# Collaborative arm with a sanding tool

## Who needs it
Public transport operators and municipal vehicle workshops repaint bus and van panels. Sanding them by hand is slow and hard on shoulders and wrists. These buyers purchase by tender, so every claim needs a figure, and their own fitters do the repairs.

## The product
A collaborative robot arm that scans a panel, then sands it with a random orbital sander.

## Targets
- Reach 1700 mm; payload 6 kg at the tool flange, which may include the sanding tool
- Presses down with up to 80 N, held within 5 N, on panels lying below the arm
- Returns to a taught point within 0.2 mm
- 2 m/s at full reach for short moves; sanding at up to 0.25 m/s, two shifts a day
- Notices a touch on any link and stops; stays put when power fails
- Arm, tool and mounting together under 50 kg, for two people to lift
- A fitter changes the sander with hand tools

## Must fit
- Cabinet top: four M10 threads on a 194 mm square, footprint up to 260 mm square
- Controller supply: 48 V DC, 20 A, or 40 A for two seconds; a separate 48 V, 6 A lead for the tool
- Tool flange to ISO 9409-1-50-4-M6
- The cell's 3D scanner: 175 x 50 x 52 mm, 0.65 kg
- 125 mm pads with a 5/16-24 UNF stud

## Environment and standards
- Sanding dust, 5 to 40 °C; the booth draws the dust off
- IP54 for the arm
- ISO 10218-1 and ISO/TS 15066

## Volume, cost and making
- 300 a year
- Mid-priced: cost matters, but so does a long service life
- We have a machine shop, paint line and assembly hall, with regular suppliers of castings, forgings, sheet metal, mouldings, composites, rubber, gears, motors, electronics and cable

The designer's answer:

**What full reach costs the shoulder**

The hardest case is the arm stretched out level. The payload alone asks 6 kg x 9.81 x 1.7 m = 100 N m at the shoulder. A sander with scanner will weigh about 3.5 kg, and adds 3.5 x 9.81 x 1.8 m = 62 N m. The brief lets me count the tool as payload, but I size for 6 kg on top of it, so the rated load never depends on which tool is fitted. With the arm's own mass I estimate 334 N m at the shoulder and 126 N m at the elbow.

A gantry would carry this easily, but it would fence in the table where people lay panels. I choose an arm with six turning joints, because a curved panel needs the pad at any tilt. From the shoulder's axis the lengths are 845 mm to the elbow, 734 mm to the wrist's centre and 121 mm to the flange, which makes 1700 mm.

The upper arm is a 6061 tube, 100 mm across with a 5 mm wall. Six kilograms at the flange bend it by 59 N x (1.572³ − 0.967³)/3 m³ / (69 GPa x 1.69 x 10⁶ mm⁴) = 0.5 mm. An 80 mm tube of the same wall would double that. Carbon fibre could save some of the half millimetre, but would need metal ends for the screws' threads, so it loses.

For the wrist I could stack three joints side by side, each stepping the arm sideways. Instead the forearm is a swan neck. It sweeps 130 mm aside and holds the wrist from there, so the last three axes meet in one point and the joint angles can be solved directly. At its 60 mm waist the casting carries roughly 70 N m. With a 51.5 mm core that is 70 000 x 30 / 291 000 = 7 MPa, so casting wall and stiffness set the section, not strength.

**A joint that feels a hand**

To notice a touch I could read motor current, cover the arm in a sensing skin, or measure torque behind the gear. Current is cheapest, but I allow 30 % loss in the gear. If a tenth of 345 N m is uncertain, that hides 35 N m, or 20 N at full reach. A skin would wear and clog in sanding dust. So every joint gets a spoked steel torque sensor between gear and output.

The gear is a strain wave set: hollow, short and free of backlash. At J1 and J2 a 3.1 N m motor through 160:1 gives 3.1 x 160 x 0.7 = 347 N m, which I rate at 345. With 100:1 it would give 217 N m and fail the shoulder. J3 has 1.4 N m through 160:1 and is rated at 140. The wrist joints have 0.42 N m through 100:1 and are rated at 29. Sanding friction, taken as 0.8 x 80 N = 64 N at the pad, 328 mm from J5, asks 21 N m there.

Top speed is 100°/s at the shoulder, which is 2667 rpm at a motor rated for 2700. J3 reaches 4000 rpm at 150°/s. The gear's maker must still confirm that as a short peak; sanding at 0.25 m/s on a 0.85 m forearm turns its gear input at only about 450 rpm.

One crossed roller bearing carries each output. J4 holds the whole forearm, about 110 N m of tilt at rest, so it gets a 50 x 80 x 13 bearing around the same small drive that J5 and J6 use with a 50 x 66 x 8. That leaves three drive cores for six joints.

Spring-applied brakes hold the arm when power fails. The shoulder needs 334 / 160 = 2.1 N m and has 4; the elbow needs 0.8 and has 1.5; the wrist joints need 0.3 at most and have 0.6. These are holding brakes, so a motor at its peak can still force one round; a stop therefore opens the motors' supply too. An absolute 19-bit encoder on each output resolves 0.02 mm at full reach.

Power and bus run from board to board through the hollow shafts. A rubber grip and a boot hold the wires at each end, so no twist reaches a plug. A full turn is taken up over only 145 to 195 mm, which makes these wires wearing parts.

**A low foot on a square of bolts**

The cabinet's bolts lie 274 mm apart on the diagonal, so a round foot that reached them would overhang the 260 mm footprint. A 230 mm square, 20 mm plate takes the four M10 screws, and a 204 mm foot bolts down on that. The base is only 56 mm high, too low for a drive, so J1's drive stands in the turning housing above it.

**Sanding without shaking the scanner**

An air sander would need a hose along the arm besides the scanner's lead, so I use a 48 V electric motor, 0.32 N m at 6000 rpm. On a 5 mm orbit, 64 N of friction at 2.5 mm asks 0.16 N m. The block that carries the pad is shaped to balance it, and a rubber lip keeps the pad from spinning up in the air.

The joint sensors could also control the pressing force. But an error of 1 % of range at the shoulder is 3.5 N m, or 6 N at 0.6 m, which already breaks the 5 N limit. A three-axis force sensor therefore sits directly above the sander.

The scanner hangs on a bent 6 mm aluminium bracket clamped under the flange. The sander shakes at 100 Hz. With the bracket 84 mm wide I estimate its first mode at about 170 Hz, still to be tested.

**Making three hundred**

Die-casting tools for six housings and a forearm would not pay at 300 sets a year, and milling them from solid would waste most of the block. They are sand cast in A356 and machined only at the seats. Each housing is a tee, open at the front for its drive, at the branch for the next link and at the rear for a cap, so three set-ups reach its seats. The radial screw holes are cross-drilled afterwards.

The drive's rings are turned: 7075 where they clamp the bearing or carry the output, 6061 round the motor, 17-4PH for the sensors, hardened C45 for the shafts. The caps are moulded in PC-ABS; one wrist mould serves three joints, 900 caps a year. Gears, motors, brakes, encoders and bearings are bought.

Each drive is built and wired on the bench, slid into its housing and screwed down. Bare metal would let dust in past its flange, and under the base on its plate, so all these seats are to get a bead of non-setting sealant, renewed whenever one is opened; it isn't in the model yet. Even the narrowest, at J5 and J6, is (84.7 − 73.8) / 2 = 5.5 mm wide, but only about 1 mm is left beside its screws, where the bead must be tested. The arm then grows from the base outward. Radial screws join each output flange to its link, and a rubber band covers them. For service, a cap comes off with three small screws and shows the board. The sander leaves its coupling as a unit after three radial screws and three plugs; bracket and scanner stay on the arm.

**Check against the brief**

- Reach: met, 1700 mm.
- Payload: met for 6 kg at the flange, on estimated masses: 334 − 62 = 272 of the shoulder's 345 N m. With 6 kg on top of the tool it has only 3 % in hand, which proves nothing until the parts are weighed, and the ratings of the bought parts must be confirmed with their makers.
- Pressing with 80 N: met by motor and wrist while the pad lies flat, with 0.16 of 0.32 N m and 21 + 4 = 25 of 29 N m. On the pad's edge J4 needs about 21 + 5 + 4 = 30 N m with the forearm's own weight, just over its rated 29, so only for short spells. This stays open: J4 needs a motor above 30 / (100 x 0.7) = 0.43 N m, or the buyer must be asked for less force there. Holding it within 5 N: to be tested.
- Return within 0.2 mm: the encoders resolve it; to be tested.
- Speed: met, 1.745 rad/s x 1.7 m = 3.0 m/s. Life at two shifts of sanding a day: to be tested.
- Supply: not shown. The controller must slow the joints before the arm draws more than 20 A, or 40 A for two seconds, and that current limit has still to be added. J2 at full load and speed takes about 19 A of the 20. J1 and J2 together can do that only within the two-second allowance, and J3 would add 12 A, which is too much. The sander takes 5.2 A of its lead's 6.
- Touch and stop, and both safety standards: to be tested, after a risk assessment sets the speeds allowed near people. Staying put without power: met by calculation.
- Mass: met. My budget was 39.6 kg; the estimates add up to about 44 kg, over the budget but under 50.
- Footprint, bolts, flange and pad: met, by a 230 mm plate, holes on 194 mm, four M6 on a 50 mm circle and a 5/16-24 UNF thread. The scanner's threads, drawn as four M4, must be confirmed.
- IP54 and 5 to 40 °C: to be tested. Caps, outputs and links have seals, and the base on its plate and every drive's flange in its housing are to get their bead of sealant. The sander isn't sealed to that level.
- Sander change: met. Hand tools suffice for the screws, the two plugs at the flange and the one on the motor. Without that third plug, rated for 12 A, the motor's power lead would have to be cut from the cell's lead.
- Cost: not costed; quotes are needed before release.

One weakness lies outside these targets. The tool's lead is strapped along the outside, with slack for sanding moves only, and must come off before a joint turns any further. The joint limits, now up to a full turn, must be narrowed to that slack while it is on.

design.py (build123d, millimetres) builds the pieces and their assembly, and ends with product, the parts list, where each made piece names the folder of its shop programs. Part 1 of 4:

FILE: design.py
"""Six-axis collaborative arm, 1700 mm reach and 6 kg payload, with a scanner and a random orbital sander."""

import math
from collections import defaultdict, namedtuple
from functools import cache

from build123d import *


# ---------------------------------------------------------------- axes
SHOULDER_HEIGHT, UPPER_ARM, FOREARM, WRIST, WRIST_OFFSET = 152.5, 845, 734, 121, 6
POSE = (8.5, 52.5, 72.5, 7, 60.5, 73)  # J1 to J6, from the upright arm
LIMIT = (360, 360, 165, 360, 360, 360)
SPEED = (100, 100, 150, 225, 225, 225)
PAYLOAD = 6
SEAM = 1  # between two links; the band narrows it to 0.6

# ---------------------------------------------------------------- fits and threads
SLIP, PILOT_PLAY, BOND, LEAD_IN = 0.02, 0.06, 0.025, 0.4  # all on the radius
PRESS, SNUG = 0.005, 0.005  # a ball bearing's k5 on its shaft; the play of its outer ring, and of the pilots of flexspline and motor frame
TIGHT = 0.016  # the motor shaft's ground nose, which is still tight in the largest H7 bore of a wave generator
NIP = 0.05  # a ring stands this far out of its seat, so that the screws clamp it
# A crossed roller bearing is up to 0.12 narrow, and its seats stray by 0.05. The outer ring gets its nip from a shim, which is picked after measuring;
# the output flange bears on the inner ring alone, and stays 0.13 or more off the sensor.
SHIM, RIM_AIR = 0.3, 0.3
BAND_STRETCH, RUBBER_PRESS = 0.4, 0.15
PITCH = {2: 0.4, 2.5: 0.45, 3: 0.5, 4: 0.7, 5: 0.8, 6: 1, 8: 1.25, 16: 1.5}
CLEAR = {2: 2.4, 2.5: 2.9, 3: 3.4, 4: 4.5, 5: 5.5, 6: 6.6, 8: 9, 10: 11}
HEAD = {2: 3.8, 2.5: 4.5, 3: 5.5, 4: 7, 5: 8.5, 6: 10, 8: 13}
COUNTERSUNK = 2.24  # head of an ISO 10642 screw, in diameters
SINK = {3: 6, 4: 7.5, 5: 9.5, 6: 11, 10: 18}

Ring = namedtuple("Ring", "m length count r start", defaults=[0])  # a circle of screws; radial ones have their heads at r
Annulus = namedtuple("Annulus", "bore outer width")
Gear = namedtuple("Gear", "size ratio outer width pitch cup boss boss_bore boss_width pilot")
Motor = namedtuple("Motor", "outer stack winding gap bore torque rpm amps wire")
Brake = namedtuple("Brake", "outer width torque")
Card = namedtuple("Card", "name r hole post_r")
Key = namedtuple("Key", "width length in_shaft in_hub")  # DIN 6885 A
Clip = namedtuple("Clip", "groove groove_width thick wide gap edge")  # DIN 471, DIN 472 and flat snap rings
Beam = namedtuple("Beam", "width thick length cord")  # a torque sensor's shear beam, and the O-ring behind it
Spring = namedtuple("Spring", "waves sheet free force")  # a wave spring; its force as fitted is above the gear's thrust at rated torque

# ---------------------------------------------------------------- drives
BOARD, BOARD_FLAT, POST, POST_ANGLES = 1.6, 6, 15, (90, 230, 310)
POST_FLATS, POST_STUD, POST_NECK = 5.5, 6, 0.75
ARM_CARD, WRIST_CARD = Card("Arm drive board", 45, 16, 40), Card("Wrist drive board", 35, 13, 30.5)
PLATE, WEB, FLANGE, HUB_WALL, FLAT = 6, 4, 4, 3, 0.5
PLUG_WAY_DEPTH, PLUG_WAY_ENDS, PLUG_WAY_CORNER = 6, (-16, 10), 2  # a notch in the board, through which a link's plug comes up with its latch
TIE_Y, TIE_Z, TIE_SHEET, TIE_FOOT, TIE_STEM, TIE_WAIST, TIE_HEAD, TIE_SCREW_PITCH = -12, 11, 1.5, (13, 10), 7, 4, 3, 6
CUP_PILOT, FRONT_PILOT, REAR_PILOT, DOWEL, CASE_PIN = 3, 3, 2, 10, 3
RIM_PIN_PLAY, RIM_PIN_POSITION = 0.02, 0.02  # the torque sensor's dowels slip into the output flange; the zone for their holes in both
WINDOW_STEP = 0.2  # a torque sensor's windows are this much narrower than the groove behind them
WAVE_HEIGHT, WAVE_PRESS = 1.2, 0.2  # the wave spring as fitted
BRAKE_PILOT, BRAKE_SKIRT, BRAKE_LEAD_ANGLE, BRAKE_SLOT = 2, 2.5, 192, 10
BRAKE_AIR = 0.25  # under the encoder plate's skirt and the encoder hub, so that the plate clamps the brake and the hub stops on the shaft's end
LEAD_HOLE, GRIP_HOLE, BOOT_NECK, GAUGE_LEAD, GAUGE_ANGLE = 9, 16, 8, 1.6, 150
CORD, GROOVE_WIDTH, GROOVE_DEPTH = 1.5, 1.9, 1.15
HEAD_SCREW_Y, HEAD_PEG_Y, HEAD_PEG, HEAD_HEIGHT = 7, 3.5, 2, 7.5
DISC, TONGUE, READ_GAP, MAGNET_RING = 2.5, 4, 0.5, 3
HEAT_BLOCK, HEAT_BLOCK_Y, HEAT_SCREW_X, HEAT_SCREW_SEAT, GAP_PAD = (42, 10, 14), -31, 8, 7, 1.25
PHASE_HOLE, PHASE_PITCH, PHASE_Y = 3, 7.2, -39.5  # where the motor's leads are soldered into the arm's drive board


class Size:
    """One size of joint. z runs from the seam toward the cap, and x toward the housing's branch.
    A size with a core takes that size's gear, motor, brake and encoders, which lie further in by its shift."""

    def __init__(s, core=None, **sizes):
        vars(s).update(vars(core) if core else {}, core=core or s, **sizes)
        s.outer_shoulder = (s.roller.outer + s.roller.bore - s.seal.bore) / 2
        s.tube, s.shaft = s.tube_ball.bore, s.tube_ball.outer
        s.rim_z = s.roller_z + 2
        s.roller_end = s.roller_z + s.roller.width
        s.cup_z = s.roller_end + 4
        s.shift = s.cup_z - s.core.cup_z
        s.beam_z = s.cup_z - s.hub_width
        s.spline_z = s.cup_z + s.gear.cup
        s.spline_end = s.spline_z + s.gear.width
        s.spring_z = s.spline_end + s.shaft_seal.width + 1
        s.front_ball_z = s.spring_z + WAVE_HEIGHT
        s.stack_z = s.front_ball_z + s.ball.width + s.neck
        s.stack_end = s.stack_z + s.motor.stack
        s.floor_z = s.stack_end + s.motor.winding + 1
        s.rear_ball_z = s.floor_z + 1.5
        s.brake_z = s.rear_ball_z + s.ball.width
        s.plate_z = s.brake_z + s.brake.width
        s.hub_z, s.shaft_end, s.tube_ball_z = s.plate_z - 1, s.plate_z + 4.2, s.plate_z + 5
        s.hub_end = s.tube_ball_z + s.tube_ball.width
        s.motor_ring_z, s.output_ring_z = s.hub_end - DISC, s.hub_end + TONGUE + 2 * READ_GAP
        s.board_z = s.plate_z + PLATE + POST
        s.frame_r = s.motor.outer / 2 + 2.8
        s.shaft_z = s.spline_z - 6
        s.wave_z, s.wave_end = s.shaft_z + s.snap.edge + s.snap.groove_width, s.spline_end - 0.5
        s.key_zs = (s.wave_end - 0.8 - s.key.length / 2, (s.brake_z + s.hub_z) / 2)  # under the wave generator and under the brake
        s.set_screw_z = s.plate_z + 2.5
        s.beam_r = round((s.rim_r + s.hub_r) / 2)
        s.lead_z = s.stack_end + s.motor.winding / 2
        s.link_z = -SEAM - s.link_edge - 1.2 * s.link.m
        s.pin_r = (s.spigot - s.pin) / 2 - GROOVE_WIDTH - 1
        s.pin_angle = 180 / s.link.count
        s.head_x = -s.encoder / 2 - 4


# Rated torque is at most the motor's, times the ratio, times 0.7, and is within the gear's rated torque (382, 178 and 52 N m).
# seat_z: where the gear case lies on the housing; heads_z: where the screws lie on the clamp ring. Screws in a drive are class 12.9.
LARGE = Size(name="Large", skin=160, band=2, spigot=136, spigot_length=18, throat=58, pin=5, flange=154.5, case=137, heads_z=6.5, seat_z=17, ring_end=32,
             roller=Annulus(90, 130, 16), roller_z=10, seal=Annulus(102, 120, 6), rim_r=37.5, hub_r=30.5, hub_width=11, beam=Beam(12, 3.2, 4.3, 5),
             gear=Gear(40, 160, 135, 17, 101.6, 34, 64, 32, 9, 110), motor=Motor(102, 21, 5, 72, 45, 3.1, 2700, 17, "AWG14"), neck=3, brake=Brake(70, 16, 4),
             ball=Annulus(35, 47, 7), shaft_seal=Annulus(35, 42, 4), tube_ball=Annulus(25, 32, 4), tube_seal=Annulus(25, 40, 5), cable_bore=22, encoder=50,
             link=Ring(6, 20, 16, 77.6), link_edge=1.2, mount=Ring(4, 20, 12, 73, 15), keep=Ring(4, 10, 3, 73), rim=Ring(5, 30, 12, 41.3, 15),
             cup=Ring(8, 20, 8, 25, 22.5), spline=Ring(6, 35, 12, 60, 15), hold=Ring(3, 30, 4, 30, 45), key=Key(3, 10, 1.8, 1.4), card=ARM_CARD, rated=345, peak=500,
             snap=Clip(30.8, 1.6, 1.5, 2.3, 3, 2.6), spring=Spring(4, 0.7, 2, 230),
             grams=dict(roller=(430, 320), gear=(850, 340, 510), motor=(600, 280), brake=(330, 70), ball=(17, 12), tube_ball=(4, 3)))
MEDIUM = Size(name="Medium", skin=132, band=2, spigot=106, spigot_length=16, throat=44, pin=4, flange=126.5, case=112, heads_z=5.5, seat_z=16, ring_end=31,
              roller=Annulus(70, 100, 13), roller_z=9, seal=Annulus(80, 94, 5), rim_r=28.9, hub_r=25, hub_width=9, beam=Beam(7, 2.1, 3.5, 4),
              gear=Gear(32, 160, 110, 14, 81.3, 28, 52, 26, 7, 90), motor=Motor(85, 13, 4, 56, 42, 1.4, 4000, 12, "AWG16"), neck=3, brake=Brake(56, 11, 1.5),
              ball=Annulus(25, 37, 7), shaft_seal=Annulus(25, 33, 4), tube_ball=Annulus(17, 23, 4), tube_seal=Annulus(17, 30, 5), cable_bore=14, encoder=40,
              link=Ring(5, 20, 12, 63.6), link_edge=1.2, mount=Ring(4, 20, 12, 59.5, 15), keep=Ring(4, 10, 3, 59.5), rim=Ring(4, 25, 12, 31.8, 15),
              cup=Ring(8, 16, 8, 20, 22.5), spline=Ring(5, 30, 12, 50, 15), hold=Ring(3, 25, 4, 24, 45), key=Key(2, 8, 1.2, 1), card=ARM_CARD, rated=140, peak=200,
              snap=Clip(22, 1.3, 1.2, 1.75, 2, 1.7), spring=Spring(3, 0.6, 2.1, 115),
             grams=dict(roller=(200, 150), gear=(440, 170, 280), motor=(290, 80), brake=(150, 35), ball=(13, 9), tube_ball=(2.5, 1.5)))
SMALL = Size(name="Small", skin=91, band=1.5, spigot=71, spigot_length=14, throat=28, pin=3, flange=85.5, case=73, heads_z=5.5, seat_z=14, ring_end=25,
             roller=Annulus(50, 66, 8), roller_z=7, seal=Annulus(55, 63, 4), rim_r=19, hub_r=15, hub_width=8, beam=Beam(4.5, 1.2, 3.5, 4),
             gear=Gear(20, 100, 70, 7.5, 50.8, 21.5, 32, 16, 4, 54), motor=Motor(50, 14, 3.5, 34, 26, 0.42, 3800, 4, "AWG22"), neck=4.5, brake=Brake(46, 11, 0.6),
             ball=Annulus(20, 32, 7), shaft_seal=Annulus(20, 28, 4), tube_ball=Annulus(12, 18, 4), tube_seal=Annulus(12, 25, 5), cable_bore=9, encoder=33,
             link=Ring(4, 16, 6, 43.6), link_edge=1.2, mount=Ring(3, 16, 6, 39.5, 30), keep=Ring(3, 8, 3, 39.5), rim=Ring(3, 20, 6, 22, 30),
             cup=Ring(4, 10, 8, 12, 22.5), spline=Ring(3, 20, 12, 31, 15), hold=Ring(3, 25, 4, 20, 45), key=Key(2, 8, 1.2, 1), card=WRIST_CARD, rated=29, peak=50,
             snap=Clip(17.2, 1.3, 1.2, 1.75, 2, 1.7), spring=Spring(3, 0.4, 2.1, 60),
             grams=dict(roller=(45, 35), gear=(110, 50, 80), motor=(105, 40), brake=(100, 25), ball=(11, 7), tube_ball=(2, 1)))
# J4 carries the whole forearm: 110 N m of tilt at rest and 220 in a stop, on a bearing whose static limit is 670.
ROLL = Size(SMALL, name="Roll", skin=97, spigot=80, spigot_length=26, throat=32, flange=92, case=79, heads_z=4.5, seat_z=22, ring_end=33,
            roller=Annulus(50, 80, 13), seal=Annulus(58, 75, 5), link=Ring(5, 16, 12, 46.6), link_edge=5, mount=Ring(3, 25, 12, 43, 15), keep=Ring(3, 10, 3, 43),
            rim=Ring(3, 30, 12, 22, 15), grams={**SMALL.grams, "roller": (160, 110)})

# ---------------------------------------------------------------- housings and links
Shell = namedtuple("Shell", "size barrel cap lip wall creased", defaults=[False])  # barrel and cap: (r, z) of the outline; lip: radius of the cap's spigot
RIM_GAP = 0.2  # the seam under a cap's rim, which also takes the gate's mark
SHOULDER_SHELL = Shell(LARGE, ((80, 0), (80.5, 60), (79, 125), (69, 178)), ((69, 178 + RIM_GAP), (66.5, 186), (58, 198), (42, 207), (16, 211)), 64.5, 5, True)
ARM_SHELL = Shell(LARGE, ((80, 0), (79.5, 50), (76, 105), (67, 152)), ((67, 152 + RIM_GAP), (65.5, 163), (60, 186), (45, 204), (16, 211)), 62.5, 5)
ELBOW_SHELL = Shell(MEDIUM, ((66, 0), (66.5, 50), (64, 110), (55, 159)), ((55, 159 + RIM_GAP), (52.5, 167), (45, 176), (32, 182), (14, 184)), 50.5, 4.5)
WRIST_SHELL = Shell(SMALL, ((45.5, 0), (48, 50), (47.5, 90), (43.5, 131)), ((43.5, 131 + RIM_GAP), (42, 140), (39, 154), (35, 167), (33.5, 169.5), (31, 170.5)), 40, 4)
ROLL_SHELL = WRIST_SHELL._replace(size=ROLL, barrel=((ROLL.skin / 2, 0), (49, 50), *WRIST_SHELL.barrel[2:]))
LIP_LENGTH, LIP_WALL, CAP_WALL, CAP_PLAY = 8, 4, 2.5, 0.15
LIP_STEP, LIP_STEP_LENGTH = 1, 1.7  # seat of the cap's O-ring
CAP_SCREW = Ring(2.5, 8, 3, None, 60)
CAP_LEAD_IN, CAP_LEAD_ANGLE, NOTCH_WIDTH, NOTCH_DEPTH = 1.5, 20, 8, 1.5  # the way over the greased O-ring, and two notches to pry at
CREASE_Y, CREASE_ENDS, CREASE_R, CREASE_DEPTH = 57, (105, 160), 4.5, 0.6  # an arch on each side of the shoulder
PORT_ANGLE, PORT_Z, PORT_SEAT = 125, 82, 47.2  # a screw shuts the port for the leak test, in the J5 housing

Branch = namedtuple("Branch", "shell z reach outline room")  # outline and room: (r, x) about the branch's axis
BASE_HEIGHT = 56
J1_BRANCH = Branch(SHOULDER_SHELL, SHOULDER_HEIGHT - BASE_HEIGHT, 104, ((66, 0), (73, 40), (80, 84)), ((61, 0), (68, 40), (73, 72), (68, 78)))
J2_BRANCH = Branch(ARM_SHELL, 74, 128, ((71, 0), (70, 60), (69, 114)), ((62, 0), (64, 60), (60, 78), (54, 81)))
J4_BRANCH = Branch(ROLL_SHELL, 68, 75, ((40, 0), (49, 29), (66, 58)), ((35, 0), (43, 29), (45.5, 46), (45, 52)))
J3_BRANCH = Branch(ELBOW_SHELL, J1_BRANCH.reach + J2_BRANCH.z - J4_BRANCH.reach - WRIST_OFFSET, 112, ((51, 0), (55, 56), (62, 101)), ((46, 0), (50, 50), (49, 62), (47, 65)))
J5_BRANCH = Branch(WRIST_SHELL, 64, 72, ((45, 0), (43, 36), (38, 72)), ((38, 0), (38, 36), (33, 60), (26, 66)))
J6_BRANCH = Branch(WRIST_SHELL, 60, 66, ((41, 0), (44, 28), (45.5, 54)), ((36, 0), (39, 26), (37, 40), (33, 45)))
BLEND = 6

TUBE_D, TUBE_WALL, TUBE_SOCKET, TUBE_PLAY, TUBE_SCREW_IN = 100, 5, 40, 0.1, 15
TUBE_END = 99.2  # cleans up drawn stock that is 0.4 out
TUBE_SCREW = Ring(5, None, 8, None, 22.5)
COLLAR_SCREWS = {J2_BRANCH: TUBE_SCREW._replace(length=25, r=68.6), J3_BRANCH: TUBE_SCREW._replace(length=16, r=58.3)}
TUBE_LENGTH = UPPER_ARM - J2_BRANCH.reach - J3_BRANCH.reach + 2 * TUBE_SOCKET
CLIP_SCREW, CLIP_IN = Ring(4, 16, 2, 49.2, 90), 29  # the studs of two cable clips, whose heads lie under the collars
CLIP_BORE, CLIP_WALL, CLIP_WIDTH, CLIP_LEGS, CLIP_REACH = 7, 2, 9, 1.6, 11
TUBE_BUSH, FOREARM_BUSH, FOREARM_BUSH_ROW = Annulus(6.5, 93, 20), Annulus(4.2, 54, 15), 5

SWEEP = J6_BRANCH.reach + J5_BRANCH.z
FOREARM_END = FOREARM - J4_BRANCH.z - J5_BRANCH.reach
FOREARM_ROWS = ((27, 0, ROLL.skin), (60, 1, 88), (110, 6, 77), (170, 17, 67), (235, 35, 62), (300, 58, 60), (365, 83, 60), (430, 106, 61),
                (490, 122, 63), (545, 129, 68), (FOREARM_END, SWEEP, 76))  # along the J4 axis, aside, across
FOREARM_WALL, STUB_D, STUB_NECK, STUB_BORE, STUB_LENGTH, STUB_SCREW_IN = 4, 56, 50, 42, 40, 20
STUB_SCREW = Ring(4, 16, 6, 35.5, 0)
STUB_PIN, STUB_PIN_R, STUB_PIN_OUT = 4, 33, 4
BULKHEAD, BULKHEAD_SQUEEZE = Annulus(4.2, STUB_D - 0.5, 6), 0.8
STUB_SOCKET = STUB_LENGTH + BULKHEAD.width - BULKHEAD_SQUEEZE
LEAD_D, STRAP_EYE, STRAP_WIDTH, STRAP_THICK, STRAP_TAIL = 7, (-54, 37, -290), 4.8, 1.3, 50
SHOULDER_TAIL, SHOULDER_TAIL_ANGLE = 18, 330

MOUNT_LEVEL = 67.3  # the cabinet's top, above the work that the pad touches
MOUNT_SIDE, MOUNT_THICK, MOUNT_CORNER, MOUNT_HOLES = 230, 20, 6, 194
FOOT_D, FOOT_THICK, FOOT_PIN, FOOT_BORE = 204, 12, 5, 138
FOOT_SCREW = Ring(8, 25, 4, 92, 45)
INLET_Z, INLET_ANGLE, INLET_SEAT = -32, 70, 78
SOCKET_MOUTH, PLUG_NUT, PLUG_LEVEL, PLUG_ARM = 12, 7, 17, 24

# ---------------------------------------------------------------- tool flange (ISO 9409-1-50-4-M6) and tool; z = 0 on the flange's face
FLANGE_HEIGHT = WRIST - J6_BRANCH.z
ISO_REGISTER, ISO_BORE, ISO_DEPTH, ISO_PIN = 63, 31.5, 6, 6
ISO_SCREW = Ring(6, 20, 4, 25, 45)
FLANGE_FLOOR, SOCKET_Z, SOCKET_ANGLES, SOCKET_SEAT, VENT_Z, VENT_ANGLE = 15, 33, (65, 115), 44, 19, 275
TOOL_CARD, TOOL_POST, TOOL_POST_ANGLES = Card("Tool board", 26.5, 0, 21), 6, (15, 195)
TOOL_GAP_PAD, TOOL_GAP_PAD_AT = 15, (13.5, -7.5)  # under the tool board's 24 V converter
BRACKET_D, BRACKET_THICK, BRACKET_REACH, BRACKET_DROP, BRACKET_BEND, BRACKET_CORNER = 84, 6, 54, 60, 9, 5
BRACKET_PIN_HOLE = ISO_PIN + 0.15
SCANNER, SCANNER_TOP, SCANNER_SCREW_Y, SCANNER_SCREW_ZS = (52, 175, 50), -24, 32, (-33, -51)
COUPLING_D, COUPLING_END, ADAPTER_D, ADAPTER_END, SENSOR_D, SENSOR_END = 66, -38, 80, -50, 78, -88
COUPLING_FLOOR = -12  # under the heads of the flange's screws
ADAPTER_SPIGOT, ADAPTER_SCREW_IN, ADAPTER_SCREW_ANGLES = 20, 10, (0, 90, 270)  # the scanner stands at 180
ADAPTER_SCREW, SENSOR_SCREW, FRAME_SCREW = Ring(5, 25, len(ADAPTER_SCREW_ANGLES), 32.5), Ring(4, 20, 4, 33, 60), Ring(6, 12, 4, 25, 45)
FRAME_BACK, FRAME_FRONT, FRAME_WIDTH, FRAME_PLATE, FRAME_WEB, FRAME_CORNER, FRAME_SLOT = 46, -39, 78, 10, 8, 16, 18
SIDE_SCREW_X = -19
SANDER_MOTOR, SANDER_MOTOR_LENGTH = 74, 42
MOTOR_PILOT, MOTOR_PILOT_LENGTH, SANDER_SHAFT, SANDER_SEAT, SANDER_SEAT_LENGTH, SANDER_KEY = 35, 2.5, 17, 14, 16, Key(5, 12, 3, 2.3)
MOTOR_FACE = SENSOR_END - FRAME_PLATE - MOTOR_PILOT_LENGTH - 0.5 - SANDER_MOTOR_LENGTH
SKIRT_TOP = MOTOR_FACE - FRAME_PLATE
SANDER_SCREW_R, SANDER_SCREW_ANGLES, SANDER_SCREW_SEAT, SKIRT_SCREW_ANGLES = 33, (30, 150, 210, 330), SKIRT_TOP + 4.5, (72, 108, 252, 288)
SKIRT_WASHER, END_WASHER = Annulus(4.3, 12, 1), Annulus(5.5, 18, 4)
SKIRT_TOP_D, SKIRT_D, SKIRT_HEIGHT, SKIRT_HEM, SKIRT_WALL = 94, 104, 34, 12, 3
SKIRT_VENTS, SKIRT_VENT_WIDTH, SKIRT_VENT_DEPTH, SKIRT_VENT_R = 8, 6, 26, 46
CUFF_HEIGHT, CUFF_WALL, CUFF_LIP_R, CUFF_PRESS = 5, 1.2, 46, 0.4
THROW, WEIGHT_D, WEIGHT_SHIFT, CRANK_HUB, HUB_SHIFT, CRANK_NECK = 2.5, 48, -2.5, 38, 5.7, 26  # 5 mm orbit
SPINDLE_D, SPINDLE_FLATS, SPINDLE_HEAD, PAD_SHOULDER = 17, 14, 4, 2
CRANK_TOP = SKIRT_TOP - SKIRT_WALL - 1
CRANK_STEP, CRANK_END = CRANK_TOP - 10, CRANK_TOP - 29
NECK_TOP = MOTOR_FACE - 4  # the motor shaft's shoulder
SEAT_END = NECK_TOP - SANDER_SEAT_LENGTH
PAD_BEARING, BORE_CLIP, SHAFT_CLIP = Annulus(12, 28, 12), Clip(29.4, 1.3, 1.2, 2.9, 5.4, 2.1), Clip(11.5, 1.1, 1, 1.8, 3.3, 1.4)
PAD_BEARING_Z = CRANK_END + BORE_CLIP.edge + BORE_CLIP.groove_width
PAD_BEARING_END = PAD_BEARING_Z + PAD_BEARING.width
PAD_D, PAD_THICK, PAD_STUD, PAD_PITCH = 125, 16, 7.94, 1.058  # 5/16-24 UNF stud
PAD_TOP = CRANK_END - 5


# ---------------------------------------------------------------- features
Holes = namedtuple("Holes", "places d depth kind above", defaults=[0])  # each place has z pointing out of the metal; a countersink starts above it
FLIP = Rot(180, 0, 0)


def polar(r, angle, z=0.0):
    return (r * math.cos(math.radians(angle)), r * math.sin(math.radians(angle)), z)


def angles(ring):
    return [ring.start + k * 360 / ring.count for k in range(ring.count)]


def facing_up(ring, z):
    return [Pos(polar(ring.r, a, z)) for a in angles(ring)]


def facing_down(ring, z):
    return [at * FLIP for at in facing_up(ring, z)]


def radial(r, angle, z):
    return Rot(0, 0, angle) * Pos(r, 0, z) * Rot(0, 90, 0)


def facing_out(ring, z, r=None):
    return [radial(r or ring.r, a, z) for a in angles(ring)]


def drilled_depth(holes):
    """How deep the drill's full diameter goes under a blind thread or a reamed seat."""
    return holes.depth + {"tap": 2.5 * PITCH.get(holes.d, 0), "ream": 1}.get(holes.kind, 0)


def pilot(holes):
    if holes.kind.startswith("tap"):
        return round(holes.d - PITCH[holes.d] + 0.001, 2 if holes.d < 3 else 1)
    return round(holes.d - (0.2 if holes.d < 13 else 0.5), 1) if holes.kind.startswith("ream") else holes.d


def sink_d(holes):
    return COUNTERSUNK * next(m for m, d in CLEAR.items() if d == holes.d)


def drill(patterns):
    """Cuts holes in the part being built. Kinds: through, sink, flat, blind, tap, tap through, ream, ream through."""
    down = (Align.CENTER, Align.CENTER, Align.MAX)
    for holes in patterns:
        with BuildPart(mode=Mode.PRIVATE) as bit:
            Cylinder(holes.d / 2, holes.depth, align=down)
            if holes.kind == "sink":
                r = sink_d(holes) / 2
                revolve(half_section([(0, holes.above), (r + holes.above, holes.above), (0, -r)]), Axis.Z)
            if holes.kind in ("tap", "ream", "blind"):
                r, depth = pilot(holes) / 2, drilled_depth(holes)
                revolve(half_section([(0, 0), (r, 0), (r, -depth), (0, -depth - 0.6 * r)]), Axis.Z)
        with Locations(*holes.places):
            add(bit.part, mode=Mode.SUBTRACT)


def sunk(seats, m, above, below):
    """Counterbores down to the screws' seats, and clearance holes under them."""
    return [Holes([at * Pos(0, 0, above) for at in seats], SINK[m], above, "flat"), Holes(seats, CLEAR[m], below, "through")]


def moved(patterns, frame):
    return [holes._replace(places=[frame * at for at in holes.places]) for holes in patterns]


def chamfered(section):
    """The corners (r, z) of a section; a third number chamfers that corner."""
    points = []
    for before, here, after in zip(section[-1:] + section[:-1], section, section[1:] + section[:1]):
        for other in (before, after) if len(here) > 2 else (None,):
            share = here[2] / math.dist(here[:2], other[:2]) if other else 0
            points.append(tuple(h + (o - h) * share for h, o in zip(here[:2], other or here)))
    return points


def half_section(section):
    with BuildSketch(Plane.XZ, mode=Mode.PRIVATE) as sketch:
        with BuildLine():
            Polyline(*chamfered(section), close=True)
        make_face()
    return sketch.sketch


def curved_section(*runs):
    """A half section of smooth runs of (r, z), joined end to end by straight lines."""
    with BuildSketch(Plane.XZ, mode=Mode.PRIVATE) as sketch:
        with BuildLine():
            for run, following in zip(runs, runs[1:] + runs[:1]):
                if len(run) > 1:
                    Spline(*run)
                if run[-1] != following[0]:
                    Line(run[-1], following[0])
        make_face()
    return sketch.sketch


def band_section(inner, outer, low, high):
    return [(inner, low), (outer, low), (outer, high), (inner, high)]


def noted(part, **features):
    """The part, carrying the section and holes that its programs are worked out from."""
    vars(part).update(features)
    return part


# ---------------------------------------------------------------- made pieces of a drive
def pin_place(s):
    return Pos(polar(s.pin_r, s.pin_angle, -s.spigot_length))


def rim_screw_z(s):
    return s.rim_z + 2 * s.rim.m - 0.5 - s.rim.length


def rim_pins(s, z):
    """Two dowels carry the torque from the sensor to the output flange."""
    return [Pos(side * s.rim.r, 0, z) for side in (-1, 1)]


def rim_pin_tolerances(s):
    """Both pieces seat on the crossed roller bearing's inner ring and centre in its bore, so their dowel holes are placed from there."""
    shoulder, bore = (s.roller.bore + s.seal.bore) / 4, s.roller.bore / 2
    return {f"{s.name} {name}": dict(datums=[[0, shoulder, face], [0, bore, face - inward]],
                                     features=[dict(at=list(at.position), size="H7", position=RIM_PIN_POSITION) for at in rim_pins(s, s.rim_z + inward * DOWEL / 4)])
            for name, face, inward in (("torque sensor", s.roller_end, 1), ("output flange", s.roller_z, -1))}


def case_pin(s):
    """Clocks the gear case in its housing."""
    return Pos(-s.mount.r, 0, s.seat_z)


@cache
def make_output_flange(s):
    """Clamps the crossed roller bearing to the torque sensor, and carries the next link on its spigot. It is hard anodised for the seal's lip.
    The O-ring lies in a rebate of the spigot's end, clear of the socket's wall and its screw holes, and is squeezed only by the socket's floor."""
    front, r, rebate = -s.spigot_length, s.spigot / 2 - SLIP, s.spigot / 2 - GROOVE_WIDTH
    room, top = s.rim.r - SINK[s.rim.m] / 2 - 1.5, s.rim_z - RIM_AIR
    section = [(GRIP_HOLE / 2, front, LEAD_IN), (rebate, front, 0.15), (rebate, front + GROOVE_DEPTH), (r, front + GROOVE_DEPTH, LEAD_IN),
               (r, -0.5, LEAD_IN), (s.seal.bore / 2, -0.5), (s.seal.bore / 2, s.roller_z, 0.6),
               (s.roller.bore / 2, s.roller_z), (s.roller.bore / 2, top, LEAD_IN), (room, top, LEAD_IN), (room, front + WEB), (GRIP_HOLE / 2, front + WEB)]
    seat = rim_screw_z(s)
    holes = [*sunk(facing_down(s.rim, seat), s.rim.m, seat - front, s.rim_z - seat),
             Holes(facing_out(s.link, s.link_z, r), s.link.m, r - s.link.r + s.link.length + 1.6, "tap"),
             Holes([pin_place(s) * FLIP], s.pin, DOWEL - 3, "ream"), Holes(rim_pins(s, top), s.pin + RIM_PIN_PLAY, DOWEL / 2 + 0.5, "ream")]
    with BuildPart() as flange:
        revolve(half_section(section), Axis.Z)
        drill(holes)
    return noted(flange.part, section=section, holes=holes)


@cache
def make_clamp_ring(s):
    """Centres on the crossed roller bearing's outer ring and holds the output seal; three screws of its own keep it on the gear case."""
    collar, seat, seal_end = s.mount.r - HEAD[s.mount.m] / 2 - 0.5, s.roller.outer / 2 + SLIP, 0.5 + s.seal.width
    section = [(s.seal.outer / 2, 0.5, LEAD_IN), (collar, 0.5, LEAD_IN), (collar, s.heads_z), (s.flange / 2, s.heads_z, LEAD_IN), (s.flange / 2, s.rim_z, LEAD_IN),
               (seat, s.rim_z, LEAD_IN), (seat, s.roller_z - SHIM), (s.outer_shoulder, s.roller_z - SHIM), (s.outer_shoulder, seal_end), (s.seal.outer / 2, seal_end)]
    holes = [Holes(facing_up(s.mount, s.rim_z) + facing_up(s.keep, s.rim_z), CLEAR[s.mount.m], s.rim_z - s.heads_z, "through")]
    with BuildPart() as ring:
        revolve(half_section(section), Axis.Z)
        drill(holes)
    return noted(ring.part, section=section, holes=holes)


@cache
def make_gear_case(s):
    """Seats the crossed roller bearing at the front. Its bore, H7 in a wall of 8 or more, centres the circular spline at the rear."""
    r, waist, room, front = s.case / 2 - PILOT_PLAY, s.gear.outer / 2, s.gear.pilot / 2, s.rim_z + NIP
    relief = [(room, s.cup_z + s.outer_shoulder - room), (s.outer_shoulder, s.cup_z)] * (s.outer_shoulder > room)
    section = [(s.roller.outer / 2, front, LEAD_IN), (s.flange / 2, front, LEAD_IN), (s.flange / 2, s.seat_z, LEAD_IN), (r, s.seat_z), (r, s.ring_end + 1),
               (waist, s.ring_end + 1 + r - waist), (waist, s.spline_z, LEAD_IN), (room, s.spline_z, LEAD_IN), *relief,
               (s.outer_shoulder, s.roller_end), (s.roller.outer / 2, s.roller_end)]
    holes = [Holes(facing_down(s.mount, front), CLEAR[s.mount.m], s.seat_z - front, "through"), Holes(facing_down(s.keep, front), s.keep.m, s.seat_z - front, "tap through"),
             Holes([case_pin(s) * Pos(0, 0, front - s.seat_z) * FLIP], CASE_PIN + 0.1, s.seat_z - front, "through"),
             Holes(facing_up(s.spline, s.spline_z), s.spline.m, s.spline.length - s.gear.width - 2 * FLANGE + 1.5, "tap")]
    with BuildPart() as case:
        revolve(half_section(section), Axis.Z)
        drill(holes)
    return noted(case.part, section=section, holes=holes)


@cache
def make_torque_sensor(s):
    """Of bar that is sold aged to H1025. Hub and rim are joined only by four thin shear beams, whose gauges see about 400 to 600 microstrain
    at rated torque. An O-ring in the groove behind the beams keeps the gear's grease from them, and carries no torque."""
    back, pilot_r, top = s.cup_z - 1, s.gear.boss_bore / 2 - SNUG, s.cup_z + CUP_PILOT
    section = [(s.tube / 2, s.beam_z, LEAD_IN), (s.rim_r, s.beam_z), (s.rim_r, s.rim_z), (s.roller.bore / 2, s.rim_z, LEAD_IN), (s.roller.bore / 2, s.roller_end),
               (s.seal.bore / 2, s.roller_end), (s.seal.bore / 2, back, LEAD_IN), (s.hub_r, back), (s.hub_r, s.cup_z), (pilot_r, s.cup_z), (pilot_r, top, LEAD_IN),
               (s.tube / 2, top, LEAD_IN)]
    holes = [Holes(facing_down(s.rim, s.rim_z), s.rim.m, back - s.rim_z, "tap through"), Holes(facing_up(s.cup, s.cup_z), s.cup.m, s.hub_width, "tap through"),
             Holes([at * FLIP for at in rim_pins(s, s.rim_z)], s.pin, DOWEL / 2, "ream")]
    middle, width, floor = s.beam_r, s.beam.length, s.beam_z + s.beam.thick
    margin = math.degrees(math.asin((s.beam.width + width - WINDOW_STEP) / 2 / middle))
    with BuildPart() as sensor:
        revolve(half_section(section), Axis.Z)
        with BuildSketch(Plane.XY.offset(s.beam_z)):
            for quarter in range(4):
                with BuildLine(mode=Mode.PRIVATE):
                    arc = CenterArc((0, 0), middle, 90 * quarter + margin, 90 - 2 * margin)
                SlotArc(arc, width - WINDOW_STEP)
        extrude(amount=s.hub_width, dir=(0, 0, 1), mode=Mode.SUBTRACT)
        revolve(half_section(band_section(middle - width / 2, middle + width / 2, floor, back)), Axis.Z, mode=Mode.SUBTRACT)
        drill(holes)
    return noted(sensor.part, section=section, holes=holes, margin=margin, groove=(floor, back))


@cache
def make_output_tube(s):
    """Keeps the wires off the motor shaft and turns the output encoder's ring. It is hard anodised for the inner seal's lip."""
    r, bore, collar, end = s.tube / 2 - BOND / 2, s.cable_bore / 2, s.cup_z + CUP_PILOT, s.output_ring_z + MAGNET_RING + 0.5
    section = [(bore, s.beam_z, 0.3), (r, s.beam_z, 0.3), (r, collar), (s.tube / 2 + 1.5, collar), (s.tube / 2 + 1.5, collar + 2, LEAD_IN),
               (r, collar + 2), (r, end, 0.3), (bore, end, 0.3)]
    with BuildPart() as tube:
        revolve(half_section(section), Axis.Z)
    return noted(tube.part, section=section, holes=[])


@cache
def make_bearing_flange(s):
    """Centres on the circular spline and closes the gear. It holds the motor shaft's seal and its front bearing, which floats on a wave spring."""
    z, r, spigot, boss = s.spline_end, s.gear.outer / 2, s.motor.outer / 2 + BOND - SNUG, s.ball.outer / 2 + 3
    end, seat, ledge, low = s.front_ball_z + s.ball.width, s.ball.outer / 2 + SNUG, s.ball.bore / 2 + 1, z - REAR_PILOT
    section = [(s.shaft_seal.outer / 2, z, LEAD_IN), (s.gear.pilot / 2, z), (s.gear.pilot / 2, low, 0.3), (r, low, LEAD_IN),
               (r, z + FLANGE, LEAD_IN), (spigot, z + FLANGE), (spigot, z + FLANGE + 4, LEAD_IN),
               (boss, z + FLANGE + 4), (boss, end, LEAD_IN), (seat, end, LEAD_IN), (seat, s.spring_z), (ledge, s.spring_z), (ledge, z + s.shaft_seal.width),
               (s.shaft_seal.outer / 2, z + s.shaft_seal.width)]
    holes = [Holes(facing_down(s.spline, low), CLEAR[s.spline.m], FLANGE + REAR_PILOT, "through")]
    with BuildPart() as flange:
        revolve(half_section(section), Axis.Z)
        drill(holes)
    return noted(flange.part, section=section, holes=holes)


def lead_way(s):
    """Where the phase leads leave the motor frame."""
    return radial(s.frame_r, 180, s.lead_z)


@cache
def make_motor_frame(s):
    """A cup for the bonded stator. The rear bearing, which locates the shaft, lies between a shoulder in its floor and the brake."""
    z, r, bore, wall = s.spline_end + FLANGE, s.gear.outer / 2, s.motor.outer / 2 + BOND, s.frame_r
    back, seat, shoulder = s.brake_z - BRAKE_PILOT, s.ball.outer / 2 + SNUG, s.ball.outer / 2 - 2
    section = [(bore, z, LEAD_IN), (r, z, LEAD_IN), (r, z + FLANGE, LEAD_IN), (wall, z + FLANGE), (wall, back, 1), (s.brake.outer / 2, back),
               (s.brake.outer / 2, s.brake_z, 0.3), (seat, s.brake_z, LEAD_IN), (seat, s.rear_ball_z), (shoulder, s.rear_ball_z), (shoulder, s.floor_z),
               (bore - 1.2, s.floor_z), (bore - 1.2, s.stack_end), (bore, s.stack_end)]
    holes = [Holes(facing_down(s.spline, z), CLEAR[s.spline.m], FLANGE, "through"),
             Holes(facing_up(s.hold, s.brake_z), s.hold.m, s.brake_z - s.floor_z, "tap through"),
             Holes([lead_way(s)], LEAD_HOLE, 5, "flat")]
    with BuildPart() as frame:
        revolve(half_section(section), Axis.Z)
        drill(holes)
    return noted(frame.part, section=section, holes=holes)


def key_seats(s):
    """The floors of the keyways for the wave generator and for the brake's hub."""
    return [radial(s.shaft / 2 - s.key.in_shaft, 0, z) for z in s.key_zs]


@cache
def make_motor_shaft(s):
    """Hollow, with ground seats and a hardened track for the seal. Keys drive wave generator and brake, and a flat takes the encoder hub's set screw.
    The wave generator is pressed on, and its thrust goes into a shoulder one way and a snap ring the other."""
    bore, nose, end, ball, rotor = s.tube / 2 + 0.5, s.shaft / 2 + TIGHT, s.shaft / 2 - SNUG, s.ball.bore / 2 + PRESS, s.motor.bore / 2 - BOND
    track, front, back, tail = s.wave_end, s.front_ball_z + s.ball.width, s.stack_end + 1, s.brake_z - 0.3
    groove = (s.snap.groove / 2, s.wave_z - s.snap.groove_width, s.snap.groove_width)
    section = [(bore, s.shaft_z), (nose, s.shaft_z, LEAD_IN), (nose, track), (ball, track, 0.3), (ball, front), (ball + 1.5, front),
               (ball + 1.5, front + 1.5), (rotor, front + 1.5, LEAD_IN), (rotor, back), (rotor + 1.5, back), (rotor + 1.5, back + 2), (ball + 1.5, back + 2),
               (ball + 1.5, s.rear_ball_z), (ball, s.rear_ball_z), (ball, tail, 0.3), (end, tail), (end, s.shaft_end, LEAD_IN), (bore, s.shaft_end)]
    with BuildPart() as shaft:
        revolve(half_section(section), Axis.Z)
        revolve(half_section(band_section(groove[0], ball, groove[1], s.wave_z)), Axis.Z, mode=Mode.SUBTRACT)
        with Locations((s.shaft / 2 - FLAT, 0, s.set_screw_z)):
            Box(2, s.shaft, 5, align=(Align.MIN, Align.CENTER, Align.CENTER), mode=Mode.SUBTRACT)
        with BuildSketch(*key_seats(s)):
            SlotOverall(s.key.length, s.key.width)
        extrude(amount=s.key.width, mode=Mode.SUBTRACT)
    return noted(shaft.part, section=section, holes=[], groove=groove,
                 ground=[(nose, s.shaft_z, track), (ball, track, front), (ball, s.rear_ball_z, tail), (end, tail, s.shaft_end)])


def hub_screw(s):
    return Holes([radial(s.shaft / 2 + HUB_WALL, 0, s.set_screw_z)], 3, HUB_WALL + 0.3, "tap through")


def disc_bore(s):
    return s.shaft + 2 * HUB_WALL - 2


@cache
def make_encoder_hub(s):
    """Stops on the motor shaft's end and comes off with one set screw. It carries the glass disc on a shoulder, and the output tube's bearing."""
    bore, r, seat, disc = s.shaft / 2, s.shaft / 2 + HUB_WALL, s.tube_ball.outer / 2 - PRESS, (disc_bore(s) - BOND) / 2
    section = [(bore, s.hub_z, 0.3), (r, s.hub_z, 0.3), (r, s.motor_ring_z), (disc, s.motor_ring_z), (disc, s.hub_end, 0.3), (seat, s.hub_end, 0.3),
               (seat, s.tube_ball_z), (bore - 1, s.tube_ball_z), (bore - 1, s.shaft_end), (bore, s.shaft_end)]
    holes = [hub_screw(s)]
    with BuildPart() as hub:
        revolve(half_section(section), Axis.Z)
        drill(holes)
    return noted(hub.part, section=section, holes=holes)


def posts(card, z, at_angles=POST_ANGLES):
    return [Pos(polar(card.post_r, a, z)) for a in at_angles]


def head_screws(s, z, y=HEAD_SCREW_Y):
    return [Pos(s.head_x, side * y, z) for side in (-1, 1)]


def heat_screws(z):
    return [Pos(side * HEAT_SCREW_X, HEAT_BLOCK_Y, z) for side in (-1, 1)]


def tie_seat(s):
    """Where a tie bracket lies on the encoder plate's flat."""
    return Pos(s.card.r - BOARD_FLAT, TIE_Y, s.plate_z + PLATE / 2) * Rot(0, 90, 90)


def tie_screws(z):
    return [Pos(side * TIE_SCREW_PITCH / 2, 0, z) for side in (-1, 1)]


@cache
def make_tie_bracket():
    """A long link is tied to its waist, close to the plug and clear of the board's edge."""
    z, foot, heel, stem, waist = TIE_Z, TIE_FOOT[0] / 2, TIE_FOOT[1] / 2, TIE_STEM / 2, TIE_WAIST / 2
    half = [(stem, z + waist + TIE_HEAD), (stem, z + waist), (waist, z + waist), (waist, z - waist), (stem, z - waist),
            (stem, heel + foot - stem), (foot, heel), (foot, -heel)]
    outline = half + [(-x, y) for x, y in half[::-1]]
    with BuildPart() as bracket:
        with BuildSketch():
            Polygon(*outline[::-1], align=None)
        extrude(amount=TIE_SHEET)
        drill([Holes(tie_screws(TIE_SHEET), CLEAR[3], TIE_SHEET, "through")])
    return noted(bracket.part, outline=outline)


@cache
def make_encoder_plate(s):
    """A cup that centres on the motor frame, in heat paste, and centres and clamps the brake. It carries the read head and the board; wires pass its two flats."""
    top, bore, low, seat = s.plate_z + PLATE, s.shaft / 2 + HUB_WALL + 1, s.brake_z - BRAKE_PILOT + BRAKE_AIR, s.brake.outer / 2 + SLIP
    skirt, flat = s.brake.outer / 2 + BRAKE_SKIRT, s.card.r - BOARD_FLAT
    section = [(seat, low, 0.3), (skirt, low), (skirt, s.plate_z), (s.card.r, s.plate_z, LEAD_IN), (s.card.r, top, LEAD_IN), (bore, top, LEAD_IN),
               (bore, s.plate_z), (seat, s.plate_z)]
    holes = [Holes(facing_up(s.hold, top), CLEAR[s.hold.m], PLATE, "through"), Holes(posts(s.card, top) + heat_screws(top) * (s.card is ARM_CARD), 3, PLATE, "tap through"),
             Holes(head_screws(s, top), 2, PLATE, "tap through"), Holes(head_screws(s, top, HEAD_PEG_Y), HEAD_PEG, PLATE, "ream through"),
             Holes([tie_seat(s) * at for at in tie_screws(0)], 3, 6, "tap"),
             Holes([radial(flat, 0, s.set_screw_z)], CLEAR[3], flat - bore + 0.5, "through")]  # the way to the encoder hub's set screw
    with BuildPart() as plate:
        revolve(half_section(section), Axis.Z)
        Box(2 * flat, 3 * s.card.r, 3 * top, mode=Mode.INTERSECT)
        with BuildSketch(Plane.XY.offset(low)), PolarLocations(seat, 1, BRAKE_LEAD_ANGLE):
            Rectangle(4 * BRAKE_SKIRT, BRAKE_SLOT)
        extrude(amount=s.plate_z - low, mode=Mode.SUBTRACT)
        drill(holes)
    return noted(plate.part, section=section, holes=holes)


@cache
def make_heat_block():
    """Leads the heat of the three half bridges, 5 W at rated torque, from the board into the encoder plate."""
    holes = sunk(heat_screws(HEAT_SCREW_SEAT), 3, HEAT_BLOCK[2] - HEAT_SCREW_SEAT, HEAT_SCREW_SEAT)
    with BuildPart() as block:
        with BuildSketch(), Locations((0, HEAT_BLOCK_Y)):
            Rectangle(*HEAT_BLOCK[:2])
        extrude(amount=HEAT_BLOCK[2])
        drill(holes)
    return noted(block.part, holes=holes)


@cache
def make_drive_board(card):
    with BuildPart() as board:
        with BuildSketch():
            Circle(card.r)
            Rectangle(2 * (card.r - BOARD_FLAT), 3 * card.r, mode=Mode.INTERSECT)
            Circle(card.hole / 2, mode=Mode.SUBTRACT)
            with Locations((card.r - BOARD_FLAT, sum(PLUG_WAY_ENDS) / 2)):
                RectangleRounded(2 * PLUG_WAY_DEPTH, PLUG_WAY_ENDS[1] - PLUG_WAY_ENDS[0], PLUG_WAY_CORNER, mode=Mode.SUBTRACT)
            with Locations(*posts(card, 0)):
                Circle(1.6, mode=Mode.SUBTRACT)
            if card is ARM_CARD:
                with Locations((0, PHASE_Y)), GridLocations(PHASE_PITCH, 0, 3, 1):
                    Circle(PHASE_HOLE / 2, mode=Mode.SUBTRACT)
        extrude(amount=BOARD)
    return board.part


# ---------------------------------------------------------------- bought pieces of a drive
@cache
def make_roller_ring(s, outer):
    """One ring of the crossed roller bearing; the rollers are a ridge on the inner ring"""
    pitch, roller, middle = (s.roller.bore + s.roller.outer) / 4, s.roller.width / 4, s.roller_z + s.roller.width / 2
    track, seat = (pitch + 0.25, s.roller.outer / 2) if outer else (pitch - 0.05, s.roller.bore / 2)
    with BuildPart() as ring:
        revolve(half_section([(track, s.roller_z), (seat, s.roller_z, 0.5), (seat, s.roller_end, 0.5), (track, s.roller_end),
                              (track, middle + roller), (track + roller, middle), (track, middle - roller)]), Axis.Z)
    return ring.part


@cache
def make_ball_ring(size, outer):
    """One ring of a sealed ball bearing; the balls are a ridge on the outer ring that runs in the inner ring's groove"""
    race, groove, middle = size.bore / 2 + 0.16 * (size.outer - size.bore), 0.06 * (size.outer - size.bore), size.width / 2
    track, seat = (race + 0.05, size.outer / 2) if outer else (race, size.bore / 2)
    with BuildPart() as ring:
        revolve(half_section([(track, 0), (seat, 0, 0.3), (seat, size.width, 0.3), (track, size.width),
                              (track, middle + groove), (track - groove, middle), (track, middle - groove)]), Axis.Z)
    return ring.part


@cache
def make_lip_seal(size):
    lip, outer = size.bore / 2, size.outer / 2 + RUBBER_PRESS
    with BuildPart() as seal:
        revolve(half_section([(lip + 0.8, 0), (outer, 0, 0.3), (outer, size.width, 0.3), (outer - 1.2, size.width), (outer - 1.2, 1.2), (lip + 1.6, 1.2),
                              (lip + 1, size.width - 0.5), (lip - 0.3, size.width - 0.5), (lip - 0.3, size.width - 1.2)]), Axis.Z)
    return seal.part


@cache
def make_sleeve(size):
    with BuildPart() as sleeve:
        revolve(half_section(band_section(size.bore / 2, size.outer / 2, 0, size.width)), Axis.Z)
        chamfer(sleeve.edges().filter_by(GeomType.CIRCLE), 0.15)
    return sleeve.part


@cache
def make_circular_spline(s):
    """It is ordered with a ground h6 pilot on each face."""
    bore, pilot_r, r, low, ledge, top = s.gear.pitch / 2, s.gear.pilot / 2 - SLIP, s.gear.outer / 2, s.spline_z - FRONT_PILOT, s.spline_end - REAR_PILOT, s.spline_end - 0.2
    with BuildPart() as spline:
        revolve(half_section([(bore, low), (pilot_r, low, LEAD_IN), (pilot_r, s.spline_z), (r, s.spline_z, LEAD_IN), (r, ledge, LEAD_IN),
                              (pilot_r, ledge), (pilot_r, top, 0.2), (bore, top)]), Axis.Z)
        drill([Holes(facing_up(s.spline, s.spline_end), CLEAR[s.spline.m], s.gear.width, "through")])
    return spline.part


@cache
def make_flexspline(s):
    """Its boss and the washer ring under the screws are drawn as one"""
    r, z, boss, top = s.gear.pitch / 2 - 0.25, s.cup_z, s.gear.boss / 2, s.spline_end - 0.5
    with BuildPart() as cup:
        revolve(half_section([(s.gear.boss_bore / 2, z), (boss, z), (boss, z + 0.5), (r - 3, z + 0.5), (r - 0.4, z + 3), (r - 0.4, s.spline_z - 1), (r, s.spline_z), (r, top),
                              (r - 1.2, top), (r - 1.2, z + 3.4), (r - 3.4, z + 1.3), (boss, z + 1.3), (boss, z + s.gear.boss_width),
                              (s.gear.boss_bore / 2, z + s.gear.boss_width)]), Axis.Z)
        drill([Holes(facing_down(s.cup, z), CLEAR[s.cup.m], s.gear.boss_width, "through")])
    return cup.part

@cache
def make_wave_generator(s):
    """Hollow plug with its thin bearing; its hub takes the snap ring and the inner seal, and its keyway is blind, so that no grease gets behind that seal.
    The ellipse of a few tenths is left round"""
    bore, r, low, top, seat = s.shaft / 2, s.gear.pitch / 2 - 1.7, s.shaft_z - s.tube_seal.width, s.wave_end, s.tube_seal.outer / 2
    with BuildPart() as plug:
        revolve(half_section([(seat, low, 0.3), (seat + 2, low), (seat + 2, s.spline_z), (r, s.spline_z, LEAD_IN), (r, top), (r - 1.5, top),
                              (r - 1.5, top - 2), (0.8 * r, top - 2), (0.8 * r, top), (bore, top, 0.2), (bore, s.wave_z),
                              (seat - 0.8, s.wave_z), (seat - 0.8, s.shaft_z), (seat, s.shaft_z)]), Axis.Z)
        with Locations((0, 0, top)):
            Box(bore + s.key.in_hub, s.key.width + SLIP, s.key.length + 1, align=(Align.MIN, Align.CENTER, Align.MAX), mode=Mode.SUBTRACT)
    return plug.part


@cache
def make_stator(s):
    m = s.motor
    outer, inner, low, high = m.outer / 2 - 2.2, m.gap / 2 + 1.3, s.stack_z - m.winding, s.stack_end + m.winding
    with BuildPart() as stator:
        revolve(half_section([(m.gap / 2, s.stack_z), (inner, s.stack_z), (inner, low, 0.8), (outer, low, 0.8), (outer, s.stack_z), (m.outer / 2, s.stack_z, 0.3),
                              (m.outer / 2, s.stack_end, 0.3), (outer, s.stack_end), (outer, high, 0.8), (inner, high, 0.8), (inner, s.stack_end), (m.gap / 2, s.stack_end)]), Axis.Z)
        with Locations((0, 0, s.stack_z + m.stack / 2)), PolarLocations(m.gap / 2, 18):
            Box(2.4, 1.2, m.stack, mode=Mode.SUBTRACT)  # slot mouths
    return stator.part


@cache
def make_rotor(s):
    m = s.motor
    with BuildPart() as rotor:
        revolve(half_section([(m.bore / 2, s.stack_z - 1), (m.gap / 2 - 0.6, s.stack_z - 1), (m.gap / 2 - 0.6, s.stack_end + 1), (m.bore / 2, s.stack_end + 1, 0.3)]), Axis.Z)
        with Locations((0, 0, s.stack_z + m.stack / 2)), PolarLocations(m.gap / 2 - 0.6, 20):
            Box(3, 0.5, m.stack + 2, mode=Mode.SUBTRACT)  # between the magnets
    return rotor.part


@cache
def make_brake_body(s):
    """Coil, springs, armature and counter plate."""
    bore, room, relief = s.shaft / 2 + HUB_WALL + 0.5, s.hold.r - 2.5, s.ball.outer / 2 - 2
    with BuildPart() as body:
        revolve(half_section([(bore, s.brake_z + 0.5), (relief, s.brake_z + 0.5), (relief, s.brake_z), (s.brake.outer / 2, s.brake_z, LEAD_IN),
                              (s.brake.outer / 2, s.plate_z, LEAD_IN), (bore, s.plate_z),
                              (bore, s.brake_z + 3.9), (room, s.brake_z + 3.9), (room, s.brake_z + 1.6), (bore, s.brake_z + 1.6)]), Axis.Z)
        drill([Holes(facing_up(s.hold, s.plate_z), CLEAR[s.hold.m], s.brake.width, "through")])
    return body.part


@cache
def make_brake_disc(s):
    """Its keyed hub lies between the rear bearing and the encoder hub."""
    bore, hub, disc, end = s.shaft / 2, s.shaft / 2 + HUB_WALL - 0.3, s.hold.r - 3, s.hub_z - BRAKE_AIR
    with BuildPart() as rotor:
        revolve(half_section([(bore, s.brake_z, 0.3), (hub, s.brake_z), (hub, s.brake_z + 1.8), (disc, s.brake_z + 1.8), (disc, s.brake_z + 3.7),
                              (hub, s.brake_z + 3.7), (hub, end), (bore, end)]), Axis.Z)
        Box(bore + s.key.in_hub, s.key.width + SLIP, end, align=(Align.MIN, Align.CENTER, Align.MIN), mode=Mode.SUBTRACT)
    return rotor.part


@cache
def make_wave_spring(s):
    """Bears on the front bearing's outer ring, and holds the motor shaft's shoulder on the rear bearing against the gear's thrust."""
    swing, waves = (WAVE_HEIGHT + WAVE_PRESS - s.spring.sheet) / 2, s.spring.waves
    edges = [Edge.make_spline([polar(r, a / waves, swing * (1 + math.cos(math.radians(a)))) for a in range(0, 360 * waves, 30)], periodic=True)
             for r in (s.ball.outer / 2 - 3, s.ball.outer / 2 - 0.2)]
    with BuildPart() as spring:
        extrude(Face.make_surface_from_curves(*edges), amount=s.spring.sheet, dir=(0, 0, 1))
    return spring.part


def ring_screw(s):
    return Holes([radial(s.tube / 2 + HUB_WALL, 0, s.output_ring_z - 1.9)], 3, HUB_WALL + 0.3, "tap through")


@cache
def make_output_ring(s):
    """Its hub stops on the tube bearing's inner ring, which sets the reading gap, and has a set screw."""
    bore, hub, top = s.tube / 2, s.tube / 2 + HUB_WALL, s.output_ring_z + MAGNET_RING
    with BuildPart() as ring:
        revolve(half_section([(bore, s.hub_end, 0.2), (bore + 0.8, s.hub_end), (bore + 0.8, s.hub_end + READ_GAP), (hub, s.hub_end + READ_GAP), (hub, s.output_ring_z),
                              (s.encoder / 2, s.output_ring_z, 0.2), (s.encoder / 2, top, 0.2), (bore, top, 0.2)]), Axis.Z)
        drill([ring_screw(s)])
    return ring.part


@cache
def make_gap_pad():
    with BuildPart() as pad:
        with BuildSketch(), Locations((0, HEAT_BLOCK_Y)):
            Rectangle(*HEAT_BLOCK[:2])
        extrude(amount=GAP_PAD)
    return pad.part


@cache
def make_read_head(s):
    """Its tongue reads the motor's ring below and the output's ring above; two pegs locate it."""
    z, up = s.plate_z + PLATE, (Align.CENTER, Align.CENTER, Align.MIN)
    with BuildPart() as head:
        with Locations((s.head_x, 0, z)):
            Box(6, 2 * HEAD_SCREW_Y + 6, HEAD_HEIGHT, align=up)
        with Locations((s.head_x + 5, 0, s.hub_end + READ_GAP)):
            Box(5, 8, TONGUE, align=up)
        with Locations(*head_screws(s, z, HEAD_PEG_Y)):
            Cylinder((HEAD_PEG - SLIP) / 2, 2 * HEAD_PEG)
        drill([Holes(head_screws(s, z + HEAD_HEIGHT), CLEAR[2], HEAD_HEIGHT, "through")])
    return head.part


@cache
def make_gauge_bridge(s):
    """Four shear rosettes on one flexible ring; each opposite pair is a full bridge of its own. Their amplifiers are potted, and anchor the lead."""
    with BuildPart() as bridge:
        with BuildSketch(Plane.XY.offset(s.beam_z)):
            Circle(s.hub_r - 0.1)
            Circle(s.hub_r - 1, mode=Mode.SUBTRACT)
            with PolarLocations((s.hub_r + s.rim_r) / 2 - 1, 4):
                Rectangle(s.rim_r - s.hub_r, s.beam.width - 2)
        extrude(amount=-0.4)
        with Locations((s.hub_r - 1.5, 0, s.beam_z - 1)):
            Box(4, 6, 2)
    return bridge.part


@cache
def make_cable_grip(bore):
    """Slit rubber bush that grips the wires in the output flange's web."""
    r = GRIP_HOLE / 2 + RUBBER_PRESS
    with BuildPart() as grip:
        revolve(half_section([(bore / 2, -1.2, 0.8), (r + 0.6, -1.2), (r + 1, 0), (r, 0), (r, WEB), (r + 1, WEB), (r + 0.6, WEB + 1.2), (bore / 2, WEB + 1.2, 0.8)]), Axis.Z)
    return grip.part


def gauge_offset(bore):
    """How far from the axis the gauges' lead runs, beside a link of this diameter."""
    return (bore + GAUGE_LEAD) / 2 + 0.9


@cache
def make_cable_boot(hole, bore):
    """Slit rubber boot in a board's hole. It grips the link and the gauges' lead, so that no twist reaches their plugs."""
    r, neck, top = hole / 2 + RUBBER_PRESS, gauge_offset(bore) + 2, BOARD + BOOT_NECK
    with BuildPart() as boot:
        revolve(half_section([(r - 1.2, -1.2), (r + 0.6, -1.2), (r + 1, 0), (r, 0), (r, BOARD), (r + 1, BOARD), (r + 0.6, BOARD + 1.2), (neck + 0.5, top - 3), (neck, top),
                              (bore / 2, top, 0.5), (bore / 2, top - 3, 0.5), (neck - 1, top - 3)]), Axis.Z)
        drill([Holes([Pos(polar(gauge_offset(bore), GAUGE_ANGLE, top))], GAUGE_LEAD, 3, "through")])
    return boot.part


@cache
def make_lead_grommet():
    r = LEAD_HOLE / 2 + RUBBER_PRESS
    with BuildPart() as grommet:
        revolve(half_section([(r - 1.3, -2.7), (r, -2.7, 0.3), (r, 0), (r + 1, 0), (r + 1, 1, 0.3), (r - 1.3, 1, 0.6)]), Axis.Z)
    return grommet.part


def o_ring_bore(s):
    return s.spigot - 4


def beam_seal_bore(s):
    return 2 * s.beam_r - s.beam.cord


def shim_size(s):
    return Annulus(2 * s.outer_shoulder, s.roller.outer - 0.2, SHIM)


@cache
def make_o_ring(bore, cord=CORD):
    with BuildPart() as ring:
        Torus((bore + cord) / 2, cord / 2)
    return ring.part


@cache
def make_flat_ring(size):
    with BuildPart() as ring:
        with BuildSketch():
            Circle(size.outer / 2)
            Circle(size.bore / 2, mode=Mode.SUBTRACT)
        extrude(amount=size.width)
    return ring.part


# ---------------------------------------------------------------- standard parts
KEY = {2: 1.5, 2.5: 2, 3: 2.5, 4: 3, 5: 4, 6: 5, 8: 6}
NUT_FLATS, NUT_HEIGHT, LOCK_NUT_HEIGHT = 7, 3.2, 5


@cache
def make_cap_screw(m, length):
    with BuildPart() as screw:
        revolve(half_section([(0, -length), (m / 2, -length, 0.1 * m), (m / 2, 0), (HEAD[m] / 2, 0), (HEAD[m] / 2, m, 0.1 * m), (0, m)]), Axis.Z)
        with BuildSketch(Plane.XY.offset(m)):
            RegularPolygon(KEY[m] / 2, 6, major_radius=False)
        extrude(amount=-0.55 * m, mode=Mode.SUBTRACT)
    return screw.part


@cache
def make_button_screw(m, length):
    with BuildPart() as screw:
        revolve(half_section([(0, -length), (m / 2, -length, 0.1 * m), (m / 2, 0), (0.94 * m, 0), (0.94 * m, 0.1 * m), (0.75 * m, 0.35 * m), (0.4 * m, 0.55 * m), (0, 0.55 * m)]), Axis.Z)
        with BuildSketch(Plane.XY.offset(0.55 * m)):
            RegularPolygon(0.3 * m, 6, major_radius=False)
        extrude(amount=-0.35 * m, mode=Mode.SUBTRACT)
    return screw.part


@cache
def make_countersunk_screw(m, length):
    head = COUNTERSUNK * m / 2
    with BuildPart() as screw:
        revolve(half_section([(0, -length), (m / 2, -length, 0.1 * m), (m / 2, m / 2 - head), (head, 0), (0, 0)]), Axis.Z)
        with BuildSketch():
            RegularPolygon(KEY[m - 1] / 2, 6, major_radius=False)
        extrude(amount=-0.45 * m, mode=Mode.SUBTRACT)
    return screw.part


@cache
def make_set_screw(m, length):
    with BuildPart() as screw:
        revolve(half_section([(0, -length), (m / 2, -length, 0.12 * m), (m / 2, 0), (0, 0)]), Axis.Z)
        with BuildSketch():
            RegularPolygon(m / 4, 6, major_radius=False)
        extrude(amount=-m / 2, mode=Mode.SUBTRACT)
    return screw.part


@cache
def make_dowel(d, length):
    with BuildPart() as pin:
        revolve(half_section([(0, 0), (d / 2, 0, 0.3), (d / 2, length, 0.3), (0, length)]), Axis.Z)
    return pin.part


@cache
def make_key(key):
    with BuildPart() as bar:
        with BuildSketch():
            SlotOverall(key.length, key.width)
        extrude(amount=key.width)
    return bar.part
